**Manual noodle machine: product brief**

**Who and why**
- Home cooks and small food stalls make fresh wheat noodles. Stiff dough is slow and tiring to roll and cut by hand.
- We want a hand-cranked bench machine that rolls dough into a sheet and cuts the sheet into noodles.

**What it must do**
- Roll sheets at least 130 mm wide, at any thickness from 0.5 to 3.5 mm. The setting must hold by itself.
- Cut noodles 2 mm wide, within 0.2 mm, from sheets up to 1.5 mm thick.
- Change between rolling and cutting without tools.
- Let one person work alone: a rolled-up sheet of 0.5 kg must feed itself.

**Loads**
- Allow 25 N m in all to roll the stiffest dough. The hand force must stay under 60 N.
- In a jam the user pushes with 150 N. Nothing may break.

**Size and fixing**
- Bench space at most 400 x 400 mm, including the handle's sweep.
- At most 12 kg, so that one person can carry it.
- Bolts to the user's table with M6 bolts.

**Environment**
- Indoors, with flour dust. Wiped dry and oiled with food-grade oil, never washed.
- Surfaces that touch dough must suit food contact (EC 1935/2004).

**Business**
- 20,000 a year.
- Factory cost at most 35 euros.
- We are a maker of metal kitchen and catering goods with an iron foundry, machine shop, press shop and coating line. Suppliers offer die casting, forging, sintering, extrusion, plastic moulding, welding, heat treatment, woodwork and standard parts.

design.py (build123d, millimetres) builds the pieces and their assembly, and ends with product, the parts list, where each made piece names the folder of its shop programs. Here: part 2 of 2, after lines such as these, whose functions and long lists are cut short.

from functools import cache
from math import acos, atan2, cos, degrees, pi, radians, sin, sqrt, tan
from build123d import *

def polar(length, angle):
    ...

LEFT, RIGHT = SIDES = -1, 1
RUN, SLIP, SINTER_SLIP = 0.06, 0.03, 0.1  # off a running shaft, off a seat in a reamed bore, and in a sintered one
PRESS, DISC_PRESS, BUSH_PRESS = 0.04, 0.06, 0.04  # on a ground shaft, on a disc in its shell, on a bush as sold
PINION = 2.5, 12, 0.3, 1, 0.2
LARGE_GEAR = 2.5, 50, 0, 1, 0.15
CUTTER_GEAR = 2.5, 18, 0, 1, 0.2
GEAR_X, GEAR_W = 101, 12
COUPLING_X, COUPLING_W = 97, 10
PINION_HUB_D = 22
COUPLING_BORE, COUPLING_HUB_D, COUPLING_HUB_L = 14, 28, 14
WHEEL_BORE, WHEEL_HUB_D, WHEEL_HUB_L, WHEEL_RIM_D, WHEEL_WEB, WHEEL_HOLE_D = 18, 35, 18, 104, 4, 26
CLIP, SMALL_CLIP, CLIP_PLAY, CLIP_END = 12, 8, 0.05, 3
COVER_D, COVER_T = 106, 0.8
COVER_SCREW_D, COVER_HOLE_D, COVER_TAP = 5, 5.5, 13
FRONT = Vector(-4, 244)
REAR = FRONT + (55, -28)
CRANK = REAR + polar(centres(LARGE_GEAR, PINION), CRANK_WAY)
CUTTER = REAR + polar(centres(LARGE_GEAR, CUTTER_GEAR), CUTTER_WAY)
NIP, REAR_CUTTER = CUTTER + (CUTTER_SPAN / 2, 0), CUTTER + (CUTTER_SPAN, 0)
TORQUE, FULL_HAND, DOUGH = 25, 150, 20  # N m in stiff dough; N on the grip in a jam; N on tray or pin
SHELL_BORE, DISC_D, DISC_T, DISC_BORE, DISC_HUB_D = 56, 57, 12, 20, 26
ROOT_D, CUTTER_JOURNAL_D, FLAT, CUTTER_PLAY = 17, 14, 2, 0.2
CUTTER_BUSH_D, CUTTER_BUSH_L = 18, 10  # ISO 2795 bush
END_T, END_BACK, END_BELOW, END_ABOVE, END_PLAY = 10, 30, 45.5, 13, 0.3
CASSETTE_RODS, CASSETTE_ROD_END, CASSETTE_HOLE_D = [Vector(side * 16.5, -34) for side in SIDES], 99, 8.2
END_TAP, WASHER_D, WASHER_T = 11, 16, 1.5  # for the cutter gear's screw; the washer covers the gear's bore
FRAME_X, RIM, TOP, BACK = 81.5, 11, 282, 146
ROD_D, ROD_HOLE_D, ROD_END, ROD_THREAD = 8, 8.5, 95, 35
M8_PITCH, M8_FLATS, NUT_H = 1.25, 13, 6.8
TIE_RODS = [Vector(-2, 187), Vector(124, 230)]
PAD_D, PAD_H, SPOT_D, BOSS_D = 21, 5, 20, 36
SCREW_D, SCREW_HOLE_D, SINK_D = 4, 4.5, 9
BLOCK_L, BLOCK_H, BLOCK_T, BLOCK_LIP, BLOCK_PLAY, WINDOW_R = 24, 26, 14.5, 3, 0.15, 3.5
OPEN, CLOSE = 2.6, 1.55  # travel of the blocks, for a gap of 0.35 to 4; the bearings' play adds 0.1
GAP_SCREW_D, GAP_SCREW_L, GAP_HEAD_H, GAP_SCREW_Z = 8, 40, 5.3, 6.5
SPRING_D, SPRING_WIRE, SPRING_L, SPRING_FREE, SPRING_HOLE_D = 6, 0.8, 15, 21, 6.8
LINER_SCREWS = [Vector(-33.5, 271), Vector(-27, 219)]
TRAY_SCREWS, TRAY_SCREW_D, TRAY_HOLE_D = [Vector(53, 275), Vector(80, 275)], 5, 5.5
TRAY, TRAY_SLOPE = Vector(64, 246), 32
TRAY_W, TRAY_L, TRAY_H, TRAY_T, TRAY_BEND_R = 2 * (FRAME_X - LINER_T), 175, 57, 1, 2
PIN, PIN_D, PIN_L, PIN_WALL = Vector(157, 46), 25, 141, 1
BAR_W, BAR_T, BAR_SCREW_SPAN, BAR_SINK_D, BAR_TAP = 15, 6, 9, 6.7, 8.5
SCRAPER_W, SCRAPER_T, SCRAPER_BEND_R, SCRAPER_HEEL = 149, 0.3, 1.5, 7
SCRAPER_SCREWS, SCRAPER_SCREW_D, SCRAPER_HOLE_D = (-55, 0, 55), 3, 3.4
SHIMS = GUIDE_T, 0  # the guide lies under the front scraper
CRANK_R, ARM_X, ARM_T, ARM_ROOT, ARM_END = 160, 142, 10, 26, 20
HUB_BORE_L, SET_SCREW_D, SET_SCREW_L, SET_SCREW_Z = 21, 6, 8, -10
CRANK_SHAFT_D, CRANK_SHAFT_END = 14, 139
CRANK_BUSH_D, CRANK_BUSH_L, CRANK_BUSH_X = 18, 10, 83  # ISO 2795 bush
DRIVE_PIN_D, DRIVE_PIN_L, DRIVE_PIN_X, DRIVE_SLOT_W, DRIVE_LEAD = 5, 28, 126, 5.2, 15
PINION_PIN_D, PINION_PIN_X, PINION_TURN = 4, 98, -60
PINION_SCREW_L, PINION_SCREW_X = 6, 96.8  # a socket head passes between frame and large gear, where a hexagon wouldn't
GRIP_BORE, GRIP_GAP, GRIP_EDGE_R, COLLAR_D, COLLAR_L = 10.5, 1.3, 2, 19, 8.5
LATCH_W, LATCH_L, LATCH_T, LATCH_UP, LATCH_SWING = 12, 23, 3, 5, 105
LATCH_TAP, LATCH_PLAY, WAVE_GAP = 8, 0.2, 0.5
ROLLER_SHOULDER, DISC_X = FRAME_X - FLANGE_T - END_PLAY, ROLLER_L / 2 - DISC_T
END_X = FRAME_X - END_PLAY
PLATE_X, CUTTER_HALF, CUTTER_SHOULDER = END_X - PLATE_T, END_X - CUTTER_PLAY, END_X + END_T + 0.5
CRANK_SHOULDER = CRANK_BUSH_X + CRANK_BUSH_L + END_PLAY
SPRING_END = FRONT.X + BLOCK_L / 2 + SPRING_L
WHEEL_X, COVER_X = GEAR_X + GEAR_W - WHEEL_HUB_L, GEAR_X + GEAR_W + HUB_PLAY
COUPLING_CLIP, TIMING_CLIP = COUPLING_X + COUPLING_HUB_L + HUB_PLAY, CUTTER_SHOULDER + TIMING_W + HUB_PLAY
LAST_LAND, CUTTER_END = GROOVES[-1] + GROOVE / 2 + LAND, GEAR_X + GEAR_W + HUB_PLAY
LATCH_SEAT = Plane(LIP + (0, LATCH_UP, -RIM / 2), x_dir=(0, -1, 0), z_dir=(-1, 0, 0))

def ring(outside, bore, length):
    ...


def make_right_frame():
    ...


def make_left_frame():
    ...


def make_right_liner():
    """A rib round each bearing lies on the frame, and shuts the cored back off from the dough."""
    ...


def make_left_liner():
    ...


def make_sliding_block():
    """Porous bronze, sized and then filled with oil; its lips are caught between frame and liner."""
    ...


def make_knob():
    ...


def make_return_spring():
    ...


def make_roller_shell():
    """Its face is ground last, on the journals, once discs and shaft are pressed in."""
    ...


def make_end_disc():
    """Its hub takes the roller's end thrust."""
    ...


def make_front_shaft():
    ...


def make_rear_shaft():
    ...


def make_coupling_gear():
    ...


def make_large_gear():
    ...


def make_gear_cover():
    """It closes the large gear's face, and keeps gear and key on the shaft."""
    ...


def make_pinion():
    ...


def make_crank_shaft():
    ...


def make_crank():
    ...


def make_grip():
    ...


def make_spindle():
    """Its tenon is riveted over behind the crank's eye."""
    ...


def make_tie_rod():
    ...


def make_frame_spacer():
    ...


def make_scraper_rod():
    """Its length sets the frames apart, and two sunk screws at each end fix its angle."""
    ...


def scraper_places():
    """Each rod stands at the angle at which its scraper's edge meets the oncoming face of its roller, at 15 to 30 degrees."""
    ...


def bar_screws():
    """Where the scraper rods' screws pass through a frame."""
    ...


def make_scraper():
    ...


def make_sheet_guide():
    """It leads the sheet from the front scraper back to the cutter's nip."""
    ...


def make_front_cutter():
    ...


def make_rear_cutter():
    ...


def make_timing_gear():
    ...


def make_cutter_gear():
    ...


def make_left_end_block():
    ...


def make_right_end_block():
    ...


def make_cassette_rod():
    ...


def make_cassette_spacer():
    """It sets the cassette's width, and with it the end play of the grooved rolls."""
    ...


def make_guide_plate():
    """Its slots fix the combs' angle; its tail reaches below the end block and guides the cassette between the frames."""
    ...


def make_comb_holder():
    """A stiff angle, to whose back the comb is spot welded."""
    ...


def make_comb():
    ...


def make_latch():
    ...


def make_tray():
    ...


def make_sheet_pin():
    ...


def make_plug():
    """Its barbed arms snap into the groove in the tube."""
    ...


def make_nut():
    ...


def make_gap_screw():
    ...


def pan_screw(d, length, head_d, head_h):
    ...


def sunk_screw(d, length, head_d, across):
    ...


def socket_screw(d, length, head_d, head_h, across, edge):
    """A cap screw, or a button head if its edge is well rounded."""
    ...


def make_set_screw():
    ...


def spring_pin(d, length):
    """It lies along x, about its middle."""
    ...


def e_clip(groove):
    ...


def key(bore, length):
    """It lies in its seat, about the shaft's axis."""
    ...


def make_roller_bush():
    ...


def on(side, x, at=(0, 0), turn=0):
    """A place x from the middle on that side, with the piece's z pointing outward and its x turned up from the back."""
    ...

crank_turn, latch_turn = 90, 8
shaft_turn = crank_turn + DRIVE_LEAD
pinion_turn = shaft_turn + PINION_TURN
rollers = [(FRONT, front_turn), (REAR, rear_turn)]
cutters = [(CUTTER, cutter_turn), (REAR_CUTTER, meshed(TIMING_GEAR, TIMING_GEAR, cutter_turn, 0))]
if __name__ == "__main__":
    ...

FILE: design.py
    bars, combs = scraper_places(), [on(RIGHT, 0, NIP) * Rot(Y=turn) for turn in (0, 180)]
    scrapers = [place * Pos(shim) for place, shim in zip(bars, SHIMS)]
    screw_x, handle, pin = FRAME_X + GAP_SCREW_Z, CRANK + polar(CRANK_R, crank_turn), TRAY + PIN.rotate(Axis.Z, TRAY_SLOPE)
    knobs = [Location((side * screw_x, FRONT.X - BLOCK_L / 2 - GAP_SCREW_L, FRONT.Y), (90, 0, 0)) for side in SIDES]
    latch, inward = on(RIGHT, -FRAME_X) * LATCH_SEAT.location, Rot(X=180)

    nut, clip, short_screw = make_nut(), e_clip(CLIP), pan_screw(SCREW_D, 10, 8, 3.1)
    assembly = Compound(children=[
        on(RIGHT, -FRAME_X) * make_left_frame(),  # Left frame-1
        on(RIGHT, FRAME_X) * make_right_frame(),  # Right frame-1
        on(RIGHT, -FRAME_X) * make_left_liner(),  # Left liner-1
        on(RIGHT, FRAME_X) * make_right_liner(),  # Right liner-1
        *[on(side, TRAY_W / 2, at) * inward * sunk_screw(SCREW_D, 16, SINK_D, 2.5) for side in SIDES for at in LINER_SCREWS],  # Liner screw
        *[on(side, FRAME_X, REAR) * make_roller_bush() for side in SIDES],  # Roller bush
        *[on(side, CRANK_BUSH_X, CRANK) * ring(CRANK_BUSH_D + BUSH_PRESS, CRANK_SHAFT_D, CRANK_BUSH_L) for side in SIDES],  # Crank bush
        *[on(RIGHT, 0, at) * make_tie_rod() for at in TIE_RODS],  # Tie rod
        on(RIGHT, -FRAME_X, TIE_RODS[1]) * make_frame_spacer(),  # Frame spacer-1
        *[on(side, FRAME_X - NUT_H, TIE_RODS[0]) * nut for side in SIDES],  # Inner nut
        *[on(side, FRAME_X + PAD_H, at) * nut for side in SIDES for at in TIE_RODS],  # Outer nut
        *[place * make_scraper_rod() for place in bars],  # Scraper rod
        *[on(side, FRAME_X + PAD_H, at) * sunk_screw(SCRAPER_SCREW_D, 12, BAR_SINK_D, 2) for side in SIDES for at in bar_screws()],  # Rod screw
        bars[0] * make_sheet_guide(),  # Sheet guide-1
        *[place * make_scraper() for place in scrapers],  # Scraper
        *[place * Location((BAR_T / 2 + SCRAPER_T, 0, z), (0, 90, 0)) * socket_screw(SCRAPER_SCREW_D, 6, 5.7, 1.65, 2, 1.4) for place in scrapers for z in SCRAPER_SCREWS],  # Scraper screw
        *[on(side, FRAME_X, FRONT) * make_sliding_block() for side in SIDES],  # Sliding block
        *[Location((side * screw_x, SPRING_END, FRONT.Y), (90, 0, 0)) * make_return_spring() for side in SIDES],  # Return spring
        *[place * make_gap_screw() for place in knobs],  # Gap screw
        *[place * make_knob() for place in knobs],  # Knob
        *[on(RIGHT, 0, *roller) * make_roller_shell() for roller in rollers],  # Roller shell
        *[on(side, DISC_X, *roller) * make_end_disc() for roller in rollers for side in SIDES],  # End disc
        on(RIGHT, 0, *rollers[0]) * make_front_shaft(),  # Front shaft-1
        on(RIGHT, 0, *rollers[1]) * make_rear_shaft(),  # Rear shaft-1
        *[on(LEFT, COUPLING_X, *roller) * make_coupling_gear() for roller in rollers],  # Coupling gear
        *[on(LEFT, COUPLING_X, *roller) * key(COUPLING_BORE, COUPLING_HUB_L) for roller in rollers],  # Coupling key
        *[on(LEFT, COUPLING_CLIP, at, turn + 180) * clip for at, turn in rollers],  # Clip
        on(RIGHT, GEAR_X + GEAR_W / 2, *rollers[1]) * make_large_gear(),  # Large gear-1

        on(RIGHT, WHEEL_X, *rollers[1]) * key(WHEEL_BORE, WHEEL_HUB_L),  # Drive key-1
        on(RIGHT, COVER_X, REAR) * make_gear_cover(),  # Gear cover-1
        on(RIGHT, COVER_X + COVER_T, REAR) * socket_screw(COVER_SCREW_D, 12, 9.5, 2.75, 3, 2.3),  # Cover screw-1
        on(RIGHT, 0, CRANK, shaft_turn) * make_crank_shaft(),  # Crank shaft-1
        on(LEFT, CRANK_SHOULDER, CRANK) * clip,  # Clip-3
        on(RIGHT, GEAR_X, CRANK, pinion_turn) * make_pinion(),  # Pinion-1
        on(RIGHT, PINION_PIN_X, CRANK, pinion_turn) * spring_pin(PINION_PIN_D, PINION_HUB_D),  # Pinion pin-1
        on(RIGHT, PINION_SCREW_X, CRANK, pinion_turn) * Rot(X=-90) * Pos(Z=(CRANK_SHAFT_D - RUN) / 2 + PINION_SCREW_L) * socket_screw(SCREW_D, PINION_SCREW_L, 7, 4, 3, 0.4),  # Pinion screw-1
        on(RIGHT, DRIVE_PIN_X, CRANK, shaft_turn) * spring_pin(DRIVE_PIN_D, DRIVE_PIN_L),  # Drive pin-1
        on(RIGHT, ARM_X, CRANK, crank_turn) * make_crank(),  # Crank-1
        on(RIGHT, ARM_X + SET_SCREW_Z, CRANK, crank_turn) * Rot(X=90) * Pos(Z=(CRANK_SHAFT_D - RUN) / 2 + SET_SCREW_L) * make_set_screw(),  # Set screw-1
        on(RIGHT, ARM_X + ARM_T / 2, handle) * make_spindle(),  # Spindle-1
        on(RIGHT, ARM_X + ARM_T / 2 + GRIP_GAP, handle) * make_grip(),  # Grip-1
        on(RIGHT, -END_X - END_T, NIP) * make_left_end_block(),  # Left end block-1
        on(RIGHT, END_X, NIP) * make_right_end_block(),  # Right end block-1
        *[on(side, END_X, at) * ring(CUTTER_BUSH_D + BUSH_PRESS, CUTTER_JOURNAL_D, CUTTER_BUSH_L) for side in SIDES for at, _ in cutters],  # Cutter bush
        on(RIGHT, 0, *cutters[0]) * make_front_cutter(),  # Front cutter-1
        on(RIGHT, 0, *cutters[1]) * make_rear_cutter(),  # Rear cutter-1
        *[on(LEFT, CUTTER_SHOULDER, *cutter) * make_timing_gear() for cutter in cutters],  # Timing gear
        *[on(LEFT, TIMING_CLIP, *cutter) * e_clip(SMALL_CLIP) for cutter in cutters],  # Small clip
        on(RIGHT, GEAR_X, *cutters[0]) * make_cutter_gear(),  # Cutter gear-1
        on(RIGHT, CUTTER_END, CUTTER) * ring(WASHER_D, 4.3, WASHER_T),  # End washer-1
        on(RIGHT, CUTTER_END + WASHER_T, CUTTER) * short_screw,  # End screw-1
        *[on(RIGHT, 0, NIP + at) * make_cassette_rod() for at in CASSETTE_RODS],  # Cassette rod
        on(RIGHT, -PLATE_X, NIP + CASSETTE_RODS[1]) * make_cassette_spacer(),  # Cassette spacer-1
        *[on(RIGHT, x, NIP) * make_guide_plate() for x in (-END_X, PLATE_X)],  # Guide plate
        *[place * make_comb_holder() for place in combs],  # Comb holder
        *[place * make_comb() for place in combs],  # Comb
        *[on(side, PLATE_X - NUT_H, NIP + CASSETTE_RODS[0]) * nut for side in SIDES],  # Comb nut
        *[on(RIGHT, END_X + END_T, NIP + at) * nut for at in CASSETTE_RODS],  # Cassette nut
        latch * Rot(Z=latch_turn) * make_latch(),  # Latch-1
        latch * Pos(Z=LATCH_T) * ring(9, 4.3, WAVE_GAP),  # Wave washer-1
        latch * Pos(Z=LATCH_T + WAVE_GAP) * short_screw,  # Latch screw-1
        on(RIGHT, 0, TRAY, TRAY_SLOPE) * make_tray(),  # Tray-1
        *[on(side, TRAY_W / 2 - TRAY_T, at) * inward * pan_screw(TRAY_SCREW_D, 16, 9.5, 3.7) for side in SIDES for at in TRAY_SCREWS],  # Tray screw
        on(RIGHT, -PIN_L / 2, pin) * make_sheet_pin(),  # Sheet pin-1
        *[on(side, PIN_L / 2, pin) * make_plug() for side in SIDES],  # Plug
    ])

    def made(name, material, finish, **more):
        return {name: {"folder": name.lower().replace(" ", "_"), "material": material, "finish": finish, **more}}

    def copies(name, *numbers):
        return [f"{name}-{n}" for n in numbers]

    def hinge(name, at, carrier="frame", **more):
        return {"name": name, "type": "hinge", "on": carrier, "moves": name, "at": [0, at.X, at.Y], "axis": [1, 0, 0], **more}

    def put(names, way, travel=40):
        return {"put": [names] if isinstance(names, str) else names, "from": [way, 0, 0] if way in SIDES else list(way), "travel": travel}

    def rod_threads(start, end):
        return [{"male": True, "d": ROD_D, "pitch": M8_PITCH, "from": [0, 0, z], "to": [0, 0, z - side * ROD_THREAD]} for side, z in zip(SIDES, (start, end))]

    def held(d, size, *heights):
        return [{"at": [d / 2, 0, z], "size": size} for z in heights]

    def group(name, first, *steps):
        return {"group": name, "steps": [{"put": [first]}, *steps]}

    def side_steps(name, n, inside):
        return [{"put": [f"{name} frame-1"]}, put([f"Roller bush-{n}", f"Crank bush-{n}"], inside), put(f"Return spring-{n}", AHEAD, 70),
                put(f"Sliding block-{n}", inside), put(f"{name} liner-1", inside), put(copies("Liner screw", 2 * n - 1, 2 * n), inside)]

    AHEAD, BEHIND, ABOVE, BELOW = (0, -1, 0), (0, 1, 0), (0, 0, 1), (0, 0, -1)
    BLUE, DARK, PLATED = "#0f6cc0 paint", "blackened steel", "zinc steel"
    off_latch = tuple(latch.z_axis.direction)
    unscrewed, opened, shut = (travel / M8_PITCH * 360 for travel in (-22.5, -OPEN, CLOSE))
    off_bars = [tuple(place.x_axis.direction) for place in bars]
    disc_seats = [side * (DISC_X + DISC_T / 2) for side in SIDES]
    product = {
        "name": "Hand-cranked noodle machine",
        "yearly": 20000,
        "pieces": {
            **made("Left frame", "cast iron", BLUE), **made("Right frame", "cast iron", BLUE), **made("Crank", "cast iron", BLUE),
            **made("Left liner", "PP", "white plastic"), **made("Right liner", "PP", "white plastic"),
            **made("Tie rod", "mild steel S235", PLATED), **made("Scraper rod", "mild steel S235", PLATED),
            **made("Frame spacer", "mild steel S235", PLATED), **made("Cassette spacer", "mild steel S235", PLATED),
            **made("Scraper", "stainless spring steel 301", "stainless steel", flexible=True), **made("Sheet guide", "stainless steel 304", "stainless steel"),
            **made("Sliding block", "sintered bronze", "#b3a070 bronze"),
            **made("Return spring", "stainless steel 304", "stainless steel"),
            **made("Knob", "ABS", "#d4100c plastic"),
            **made("Roller shell", "mild steel S235", "steel"), **made("End disc", "steel C45", "steel"),
            **made("Front shaft", "steel 42CrMo4", "steel"), **made("Rear shaft", "steel 42CrMo4", "steel"),
            **made("Coupling gear", "sintered steel", DARK), **made("Large gear", "ductile iron", DARK), **made("Pinion", "sintered steel", DARK),
            **made("Gear cover", "steel DC01", "#c01820 paint"),
            **made("Crank shaft", "steel C45", "#b8963c zinc steel"),
            **made("Spindle", "cold-heading steel C10C", DARK, set=True),
            **made("Grip", "beech", "#ee8a1c paint"),
            **made("Left end block", "sintered steel", DARK,
                   threads=[{"male": False, "d": ROD_D, "pitch": M8_PITCH, "from": [at.X, at.Y, 0], "to": [at.X, at.Y, END_T]} for at in CASSETTE_RODS]),
            **made("Right end block", "sintered steel", DARK),
            **made("Front cutter", "mild steel S235", "steel"), **made("Rear cutter", "mild steel S235", "steel"),
            **made("Timing gear", "sintered steel", DARK), **made("Cutter gear", "sintered steel", DARK),
            **made("Cassette rod", "mild steel S235", PLATED, threads=rod_threads(-END_X - END_T, CASSETTE_ROD_END)),
            **made("Comb", "stainless spring steel 301", "stainless steel", flexible=True), **made("Comb holder", "stainless steel 304", "stainless steel"),
            **made("Guide plate", "mild steel S235", PLATED),
            **made("Latch", "steel C45", DARK),
            **made("Tray", "stainless steel 304", "stainless steel"), **made("Sheet pin", "stainless steel 304", "stainless steel"),
            **made("Plug", "PP", "black plastic"),
            "Roller bush": {"bought": "ISO 2795 flanged bush 20 x 26 x 15", "material": "sintered bronze", "finish": "bronze"},
            "Crank bush": {"bought": "ISO 2795 plain bush 14 x 18 x 10", "material": "sintered bronze", "finish": "bronze"},
            "Cutter bush": {"bought": "ISO 2795 plain bush 14 x 18 x 10", "material": "sintered bronze", "finish": "bronze"},
            "Coupling key": {"bought": "DIN 6885 B parallel key 5 x 5 x 14", "material": "steel C45", "finish": "steel"},
            "Drive key": {"bought": "DIN 6885 B parallel key 6 x 6 x 18", "material": "steel C45", "finish": "steel"},
            "End washer": {"bought": "UNI 6593 large washer 4.3 x 16 x 1.5", "material": "mild steel S235", "finish": PLATED},
            **{name: {"bought": "ISO4032 M8"} for name in ("Inner nut", "Outer nut", "Comb nut", "Cassette nut")},
            "Gap screw": {"bought": "ISO4017 M8x40"}, **{name: {"bought": "ISO7045 M4x10 with locking patch"} for name in ("End screw", "Latch screw")},
            **{name: {"bought": size, "finish": "stainless steel"}
               for name, size in (("Liner screw", "ISO10642 M4x16"), ("Tray screw", "ISO7045 M5x16"), ("Scraper screw", "ISO7380 M3x6 with locking patch"))},
            "Rod screw": {"bought": "ISO10642 M3x12 with locking patch"}, "Cover screw": {"bought": "ISO7380 M5x12 with locking patch"},
            "Set screw": {"bought": "ISO4026 M6x8"}, "Pinion screw": {"bought": "ISO4762 M4x6", "finish": DARK},
            **{name: {"bought": f"ISO 8752 spring pin {size}", "material": "spring steel", "finish": "steel"} for name, size in (("Pinion pin", "4 x 22"), ("Drive pin", "5 x 28"))},
            "Clip": {"bought": "DIN6799 12"}, "Small clip": {"bought": "DIN6799 8"}, "Wave washer": {"bought": "DIN137 M4"},
        },
        "bodies": {
            "frame": ["Left frame-1", "Right frame-1"],
            "crank": ["Crank shaft-1", "Pinion-1", "Pinion pin-1", "Pinion screw-1", "Drive pin-1", "Clip-3", "Crank-1", "Set screw-1", "Spindle-1"],
            "grip": ["Grip-1"],
            "rear roller": ["Rear shaft-1", "Roller shell-2", *copies("End disc", 3, 4), "Coupling gear-2", "Coupling key-2", "Clip-2",
                            "Large gear-1", "Drive key-1", "Gear cover-1", "Cover screw-1"],
            "blocks": copies("Sliding block", 1, 2),  # each slides by itself, pushed in its middle by its own screw, so the gap can be levelled
            "front roller": ["Front shaft-1", "Roller shell-1", *copies("End disc", 1, 2), "Coupling gear-1", "Coupling key-1", "Clip-1"],
            "left knob": ["Gap screw-1", "Knob-1"],
            "right knob": ["Gap screw-2", "Knob-2"],
            "cassette": ["Left end block-1", "Right end block-1", "Cassette spacer-1", *copies("Cutter bush", 1, 2, 3, 4),
                         *[copy for name in ("Cassette rod", "Guide plate", "Comb holder", "Comb", "Comb nut", "Cassette nut") for copy in copies(name, 1, 2)]],
            "front cutter": ["Front cutter-1", "Timing gear-1", "Small clip-1", "Cutter gear-1", "End washer-1", "End screw-1"],
            "rear cutter": ["Rear cutter-1", "Timing gear-2", "Small clip-2"],
            "sheet pin": ["Sheet pin-1", *copies("Plug", 1, 2)],
            "latch": ["Latch-1"],
        },
        "joins": [
            *[[f"{bush} bush-{n}", f"{name} frame-1", "press"] for bush in ("Roller", "Crank") for n, name in ((1, "Left"), (2, "Right"))],
            *[[f"Cutter bush-{n}", f"{name} end block-1", "press"] for n, name in enumerate(("Left", "Left", "Right", "Right"), 1)],
            *[[disc, other, "press"] for n, name in ((1, "Front"), (2, "Rear")) for disc in copies("End disc", 2 * n - 1, 2 * n) for other in (f"Roller shell-{n}", f"{name} shaft-1")],
            ["Pinion pin-1", "Crank shaft-1", "press"], ["Drive pin-1", "Crank shaft-1", "press"], ["Spindle-1", "Crank-1", "stake"],
            *[[f"Knob-{n}", f"Gap screw-{n}", "overmould"] for n in (1, 2)],
            *[[f"Plug-{n}", "Sheet pin-1", "snap"] for n in (1, 2)],
            *[[f"Comb-{n}", f"Comb holder-{n}", "weld"] for n in (1, 2)],  # a row of spot welds, 15 apart
        ],
        "tolerances": {  # the rollers are driven through these press fits alone
            "Roller shell": {"features": held(DISC_D, "JS7", *disc_seats)},
            "End disc": {"features": held(DISC_D + DISC_PRESS, "js7", DISC_T / 2) + held(DISC_BORE, "H7", DISC_T / 2)},
            **{f"{name} shaft": {"features": held(DISC_BORE + PRESS, "js6", *disc_seats)} for name in ("Front", "Rear")},
        },
        "joints": [
            hinge("crank", CRANK, holds_by="hand"), hinge("grip", handle, "crank"), hinge("rear roller", REAR),
            {"name": "gap", "type": "slide", "on": "frame", "moves": "blocks", "at": [-screw_x, FRONT.X, FRONT.Y], "axis": BEHIND, "range": [-OPEN, CLOSE]},
            {"name": "cassette", "type": "slide", "on": "frame", "moves": "cassette", "at": [0, NIP.X, NIP.Y], "axis": AHEAD, "range": [0, 80], "comes_out": True,
             "after": {"latch": -90}, "holds_by": ["Latch-1", "Left end block-1"]},  # the gears press its right end home and lever its left end against the latch
            hinge("front roller", FRONT, "blocks"), hinge("front cutter", CUTTER, "cassette"), hinge("rear cutter", REAR_CUTTER, "cassette"),
            *[{"name": name, "type": "screw", "on": "frame", "moves": name, "at": place.position, "axis": BEHIND, "pitch": M8_PITCH, "range": [unscrewed, shut],
               "comes_out": True, "after": after}  # neither knob waits for the other: they are turned in step
              for name, place, after in zip(("left knob", "right knob"), knobs, ({"right knob": opened}, {"left knob": shut}))],
            hinge("sheet pin", pin, lifts_off=True),
            {"name": "latch", "type": "hinge", "on": "frame", "moves": "latch", "at": latch.position, "axis": off_latch, "range": [-LATCH_SWING - latch_turn, LATCH_SWING - latch_turn],
             "holds_by": ["Wave washer-1", "Latch-1"]},
        ],
        "stops": [{"joint": "gap", "at": end, "between": ["Sliding block-1", "Left frame-1"]} for end in (-OPEN, CLOSE)]
                 + [{"joint": "cassette", "at": 0, "between": ["Right end block-1", "Right frame-1"]}],
        "couples": [
            {"follows": "rear roller", "drive": "crank", "ratio": -PINION[1] / LARGE_GEAR[1], "between": ["Large gear-1", "Pinion-1"]},
            {"follows": "front roller", "drive": "rear roller", "ratio": -1, "between": copies("Coupling gear", 1, 2)},
            # the cutters also turn some 20 degrees as the cassette slides out and its gear rolls off the large one
            {"follows": "front cutter", "drive": "rear roller", "ratio": -LARGE_GEAR[1] / CUTTER_GEAR[1], "between": ["Cutter gear-1", "Large gear-1"]},
            {"follows": "rear cutter", "drive": "front cutter", "ratio": -1, "between": copies("Timing gear", 2, 1)},
        ],
        "followers": [{"joint": "gap", "between": ["Sliding block-1", "Gap screw-1"], "toward": -1}],  # the right block follows the right screw
        "springs": [{"copy": f"Return spring-{n}", "from": ["frame", [side * screw_x, SPRING_END, FRONT.Y]], "to": ["blocks", [side * screw_x, SPRING_END - SPRING_L, FRONT.Y]]}
                    for n, side in enumerate(SIDES, 1)],
        "bends": [["Scraper-1", "Roller shell-1"], ["Comb-1", "Front cutter-1"], ["Comb-2", "Rear cutter-1"]],
        "order": [
            *[group(f"{name} roller", f"Roller shell-{n}", put(f"End disc-{2 * n - 1}", LEFT), put(f"{name} shaft-1", RIGHT, 200), put(f"End disc-{2 * n}", RIGHT, 60))
              for n, name in ((1, "Front"), (2, "Rear"))],  # then each is ground on its journals
            group("front scraper", "Scraper rod-1", *[put(names, off_bars[0]) for names in ("Sheet guide-1", "Scraper-1", copies("Scraper screw", 1, 2, 3))]),
            group("rear scraper", "Scraper rod-2", *[put(names, off_bars[1]) for names in ("Scraper-2", copies("Scraper screw", 4, 5, 6))]),
            group("front tie", "Tie rod-1", put("Inner nut-1", LEFT), put("Inner nut-2", RIGHT)), group("rear tie", "Tie rod-2", put("Frame spacer-1", RIGHT, 190)),
            {"group": "right side", "steps": side_steps("Right", 2, LEFT)},
            *side_steps("Left", 1, RIGHT),
            put("@Rear roller", RIGHT, 50), put("@Front roller", RIGHT, 50), put("@front scraper", BELOW), put("@rear scraper", BELOW),
            *[put(f"@{name}", RIGHT, 50) for name in ("front tie", "rear tie", "right side")],
            put(copies("Rod screw", 1, 2, 3, 4), LEFT), put(copies("Rod screw", 5, 6, 7, 8), RIGHT),
            put(copies("Outer nut", 1, 2), LEFT), put(copies("Outer nut", 3, 4), RIGHT),  # the inner nuts are only run up to the frames, which rods and spacer have set
            *[group(f"knob {n}", f"Gap screw-{n}", put(f"Knob-{n}", AHEAD)) for n in (1, 2)],
            put("@knob 1", AHEAD), put("@knob 2", AHEAD),
            *[group(f"comb {n}", f"Comb holder-{n}", put(f"Comb-{n}", way)) for n, way in ((1, BEHIND), (2, AHEAD))],
            *[group(f"{name} block", f"{name} end block-1", put(copies("Cutter bush", 2 * n - 1, 2 * n), inside)) for name, n, inside in (("Left", 1, RIGHT), ("Right", 2, LEFT))],
            group("rolls", "Front cutter-1", put("Rear cutter-1", BEHIND), put("@comb 1", BELOW), put("@comb 2", BELOW)),
            group("front rod", "Cassette rod-1", put("Comb nut-1", LEFT), put("Comb nut-2", RIGHT)),
            {"group": "cassette", "steps": [
                {"put": ["@Left block"]}, put("Guide plate-1", RIGHT), put("@front rod", RIGHT), put("Cassette rod-2", RIGHT), put("Cassette spacer-1", RIGHT, 190),
                put("@rolls", RIGHT, 220), put("Guide plate-2", RIGHT), put("@Right block", RIGHT),
                put(copies("Cassette nut", 1, 2), RIGHT), put("Timing gear-1", LEFT), put("Timing gear-2", LEFT),
                *[put(f"Small clip-{n}", tuple(-on(LEFT, 0, *cutter).x_axis.direction), 10) for n, cutter in enumerate(cutters, 1)],
                put("Cutter gear-1", RIGHT), put("End washer-1", RIGHT), put("End screw-1", RIGHT)]},
            put("@cassette", AHEAD, 120), put("Latch-1", off_latch), put("Wave washer-1", off_latch), put("Latch screw-1", off_latch),
            put(copies("Coupling key", 1, 2), LEFT), put("Coupling gear-1", LEFT), put("Coupling gear-2", LEFT),
            *[put(f"Clip-{n}", tuple(on(LEFT, 0, *roller).x_axis.direction), 20) for n, roller in enumerate(rollers, 1)],
            *[put(name, RIGHT) for name in ("Drive key-1", "Large gear-1", "Gear cover-1", "Cover screw-1")],
            group("crank shaft", "Crank shaft-1", put("Pinion-1", RIGHT, 60),
                  *[put(name, (0, *tuple(polar(1, turn))[:2])) for name, turn in (("Pinion pin-1", pinion_turn), ("Pinion screw-1", pinion_turn + 90), ("Drive pin-1", shaft_turn))]),
            put("@crank shaft", RIGHT, 220), put("Clip-3", AHEAD, 20),
            put("Tray-1", ABOVE, 80), put(copies("Tray screw", 1, 2), RIGHT), put(copies("Tray screw", 3, 4), LEFT),
            group("sheet pin", "Sheet pin-1", put("Plug-1", LEFT), put("Plug-2", RIGHT)), put("@sheet pin", ABOVE),
            group("crank", "Spindle-1", put("Grip-1", LEFT, 100), put("Crank-1", LEFT)), put("@crank", RIGHT), put("Set screw-1", BEHIND),
        ],
        "show": [{"move": {"left knob": 360, "right knob": 360}, "seconds": 1}, {"move": {"crank": -1080, "sheet pin": 620}, "seconds": 4, "steady": True},
                 {"move": {"left knob": -720, "right knob": -720}, "seconds": 1.5}],
        "carries": [{"on": [copy], "newtons": DOUGH} for copy in ("Tray-1", "Sheet pin-1")],
        "stands": False, "mounted": ["Left frame-1", "Right frame-1"],  # it stands when idle, but is bolted to a table by its feet to be cranked
        "spec": {"work": [{"drive": "crank", "by": "arm", "out": "rear roller", "newtons": 1000 * TORQUE},
                          {"drive": "left knob", "by": "finger", "out": "gap", "travel": OPEN + CLOSE}],
                 "loads": [{"joint": "rear roller", "newton_metres": TORQUE}, {"joint": "crank", "newtons": FULL_HAND}],
                 "grams": 10300},
    }
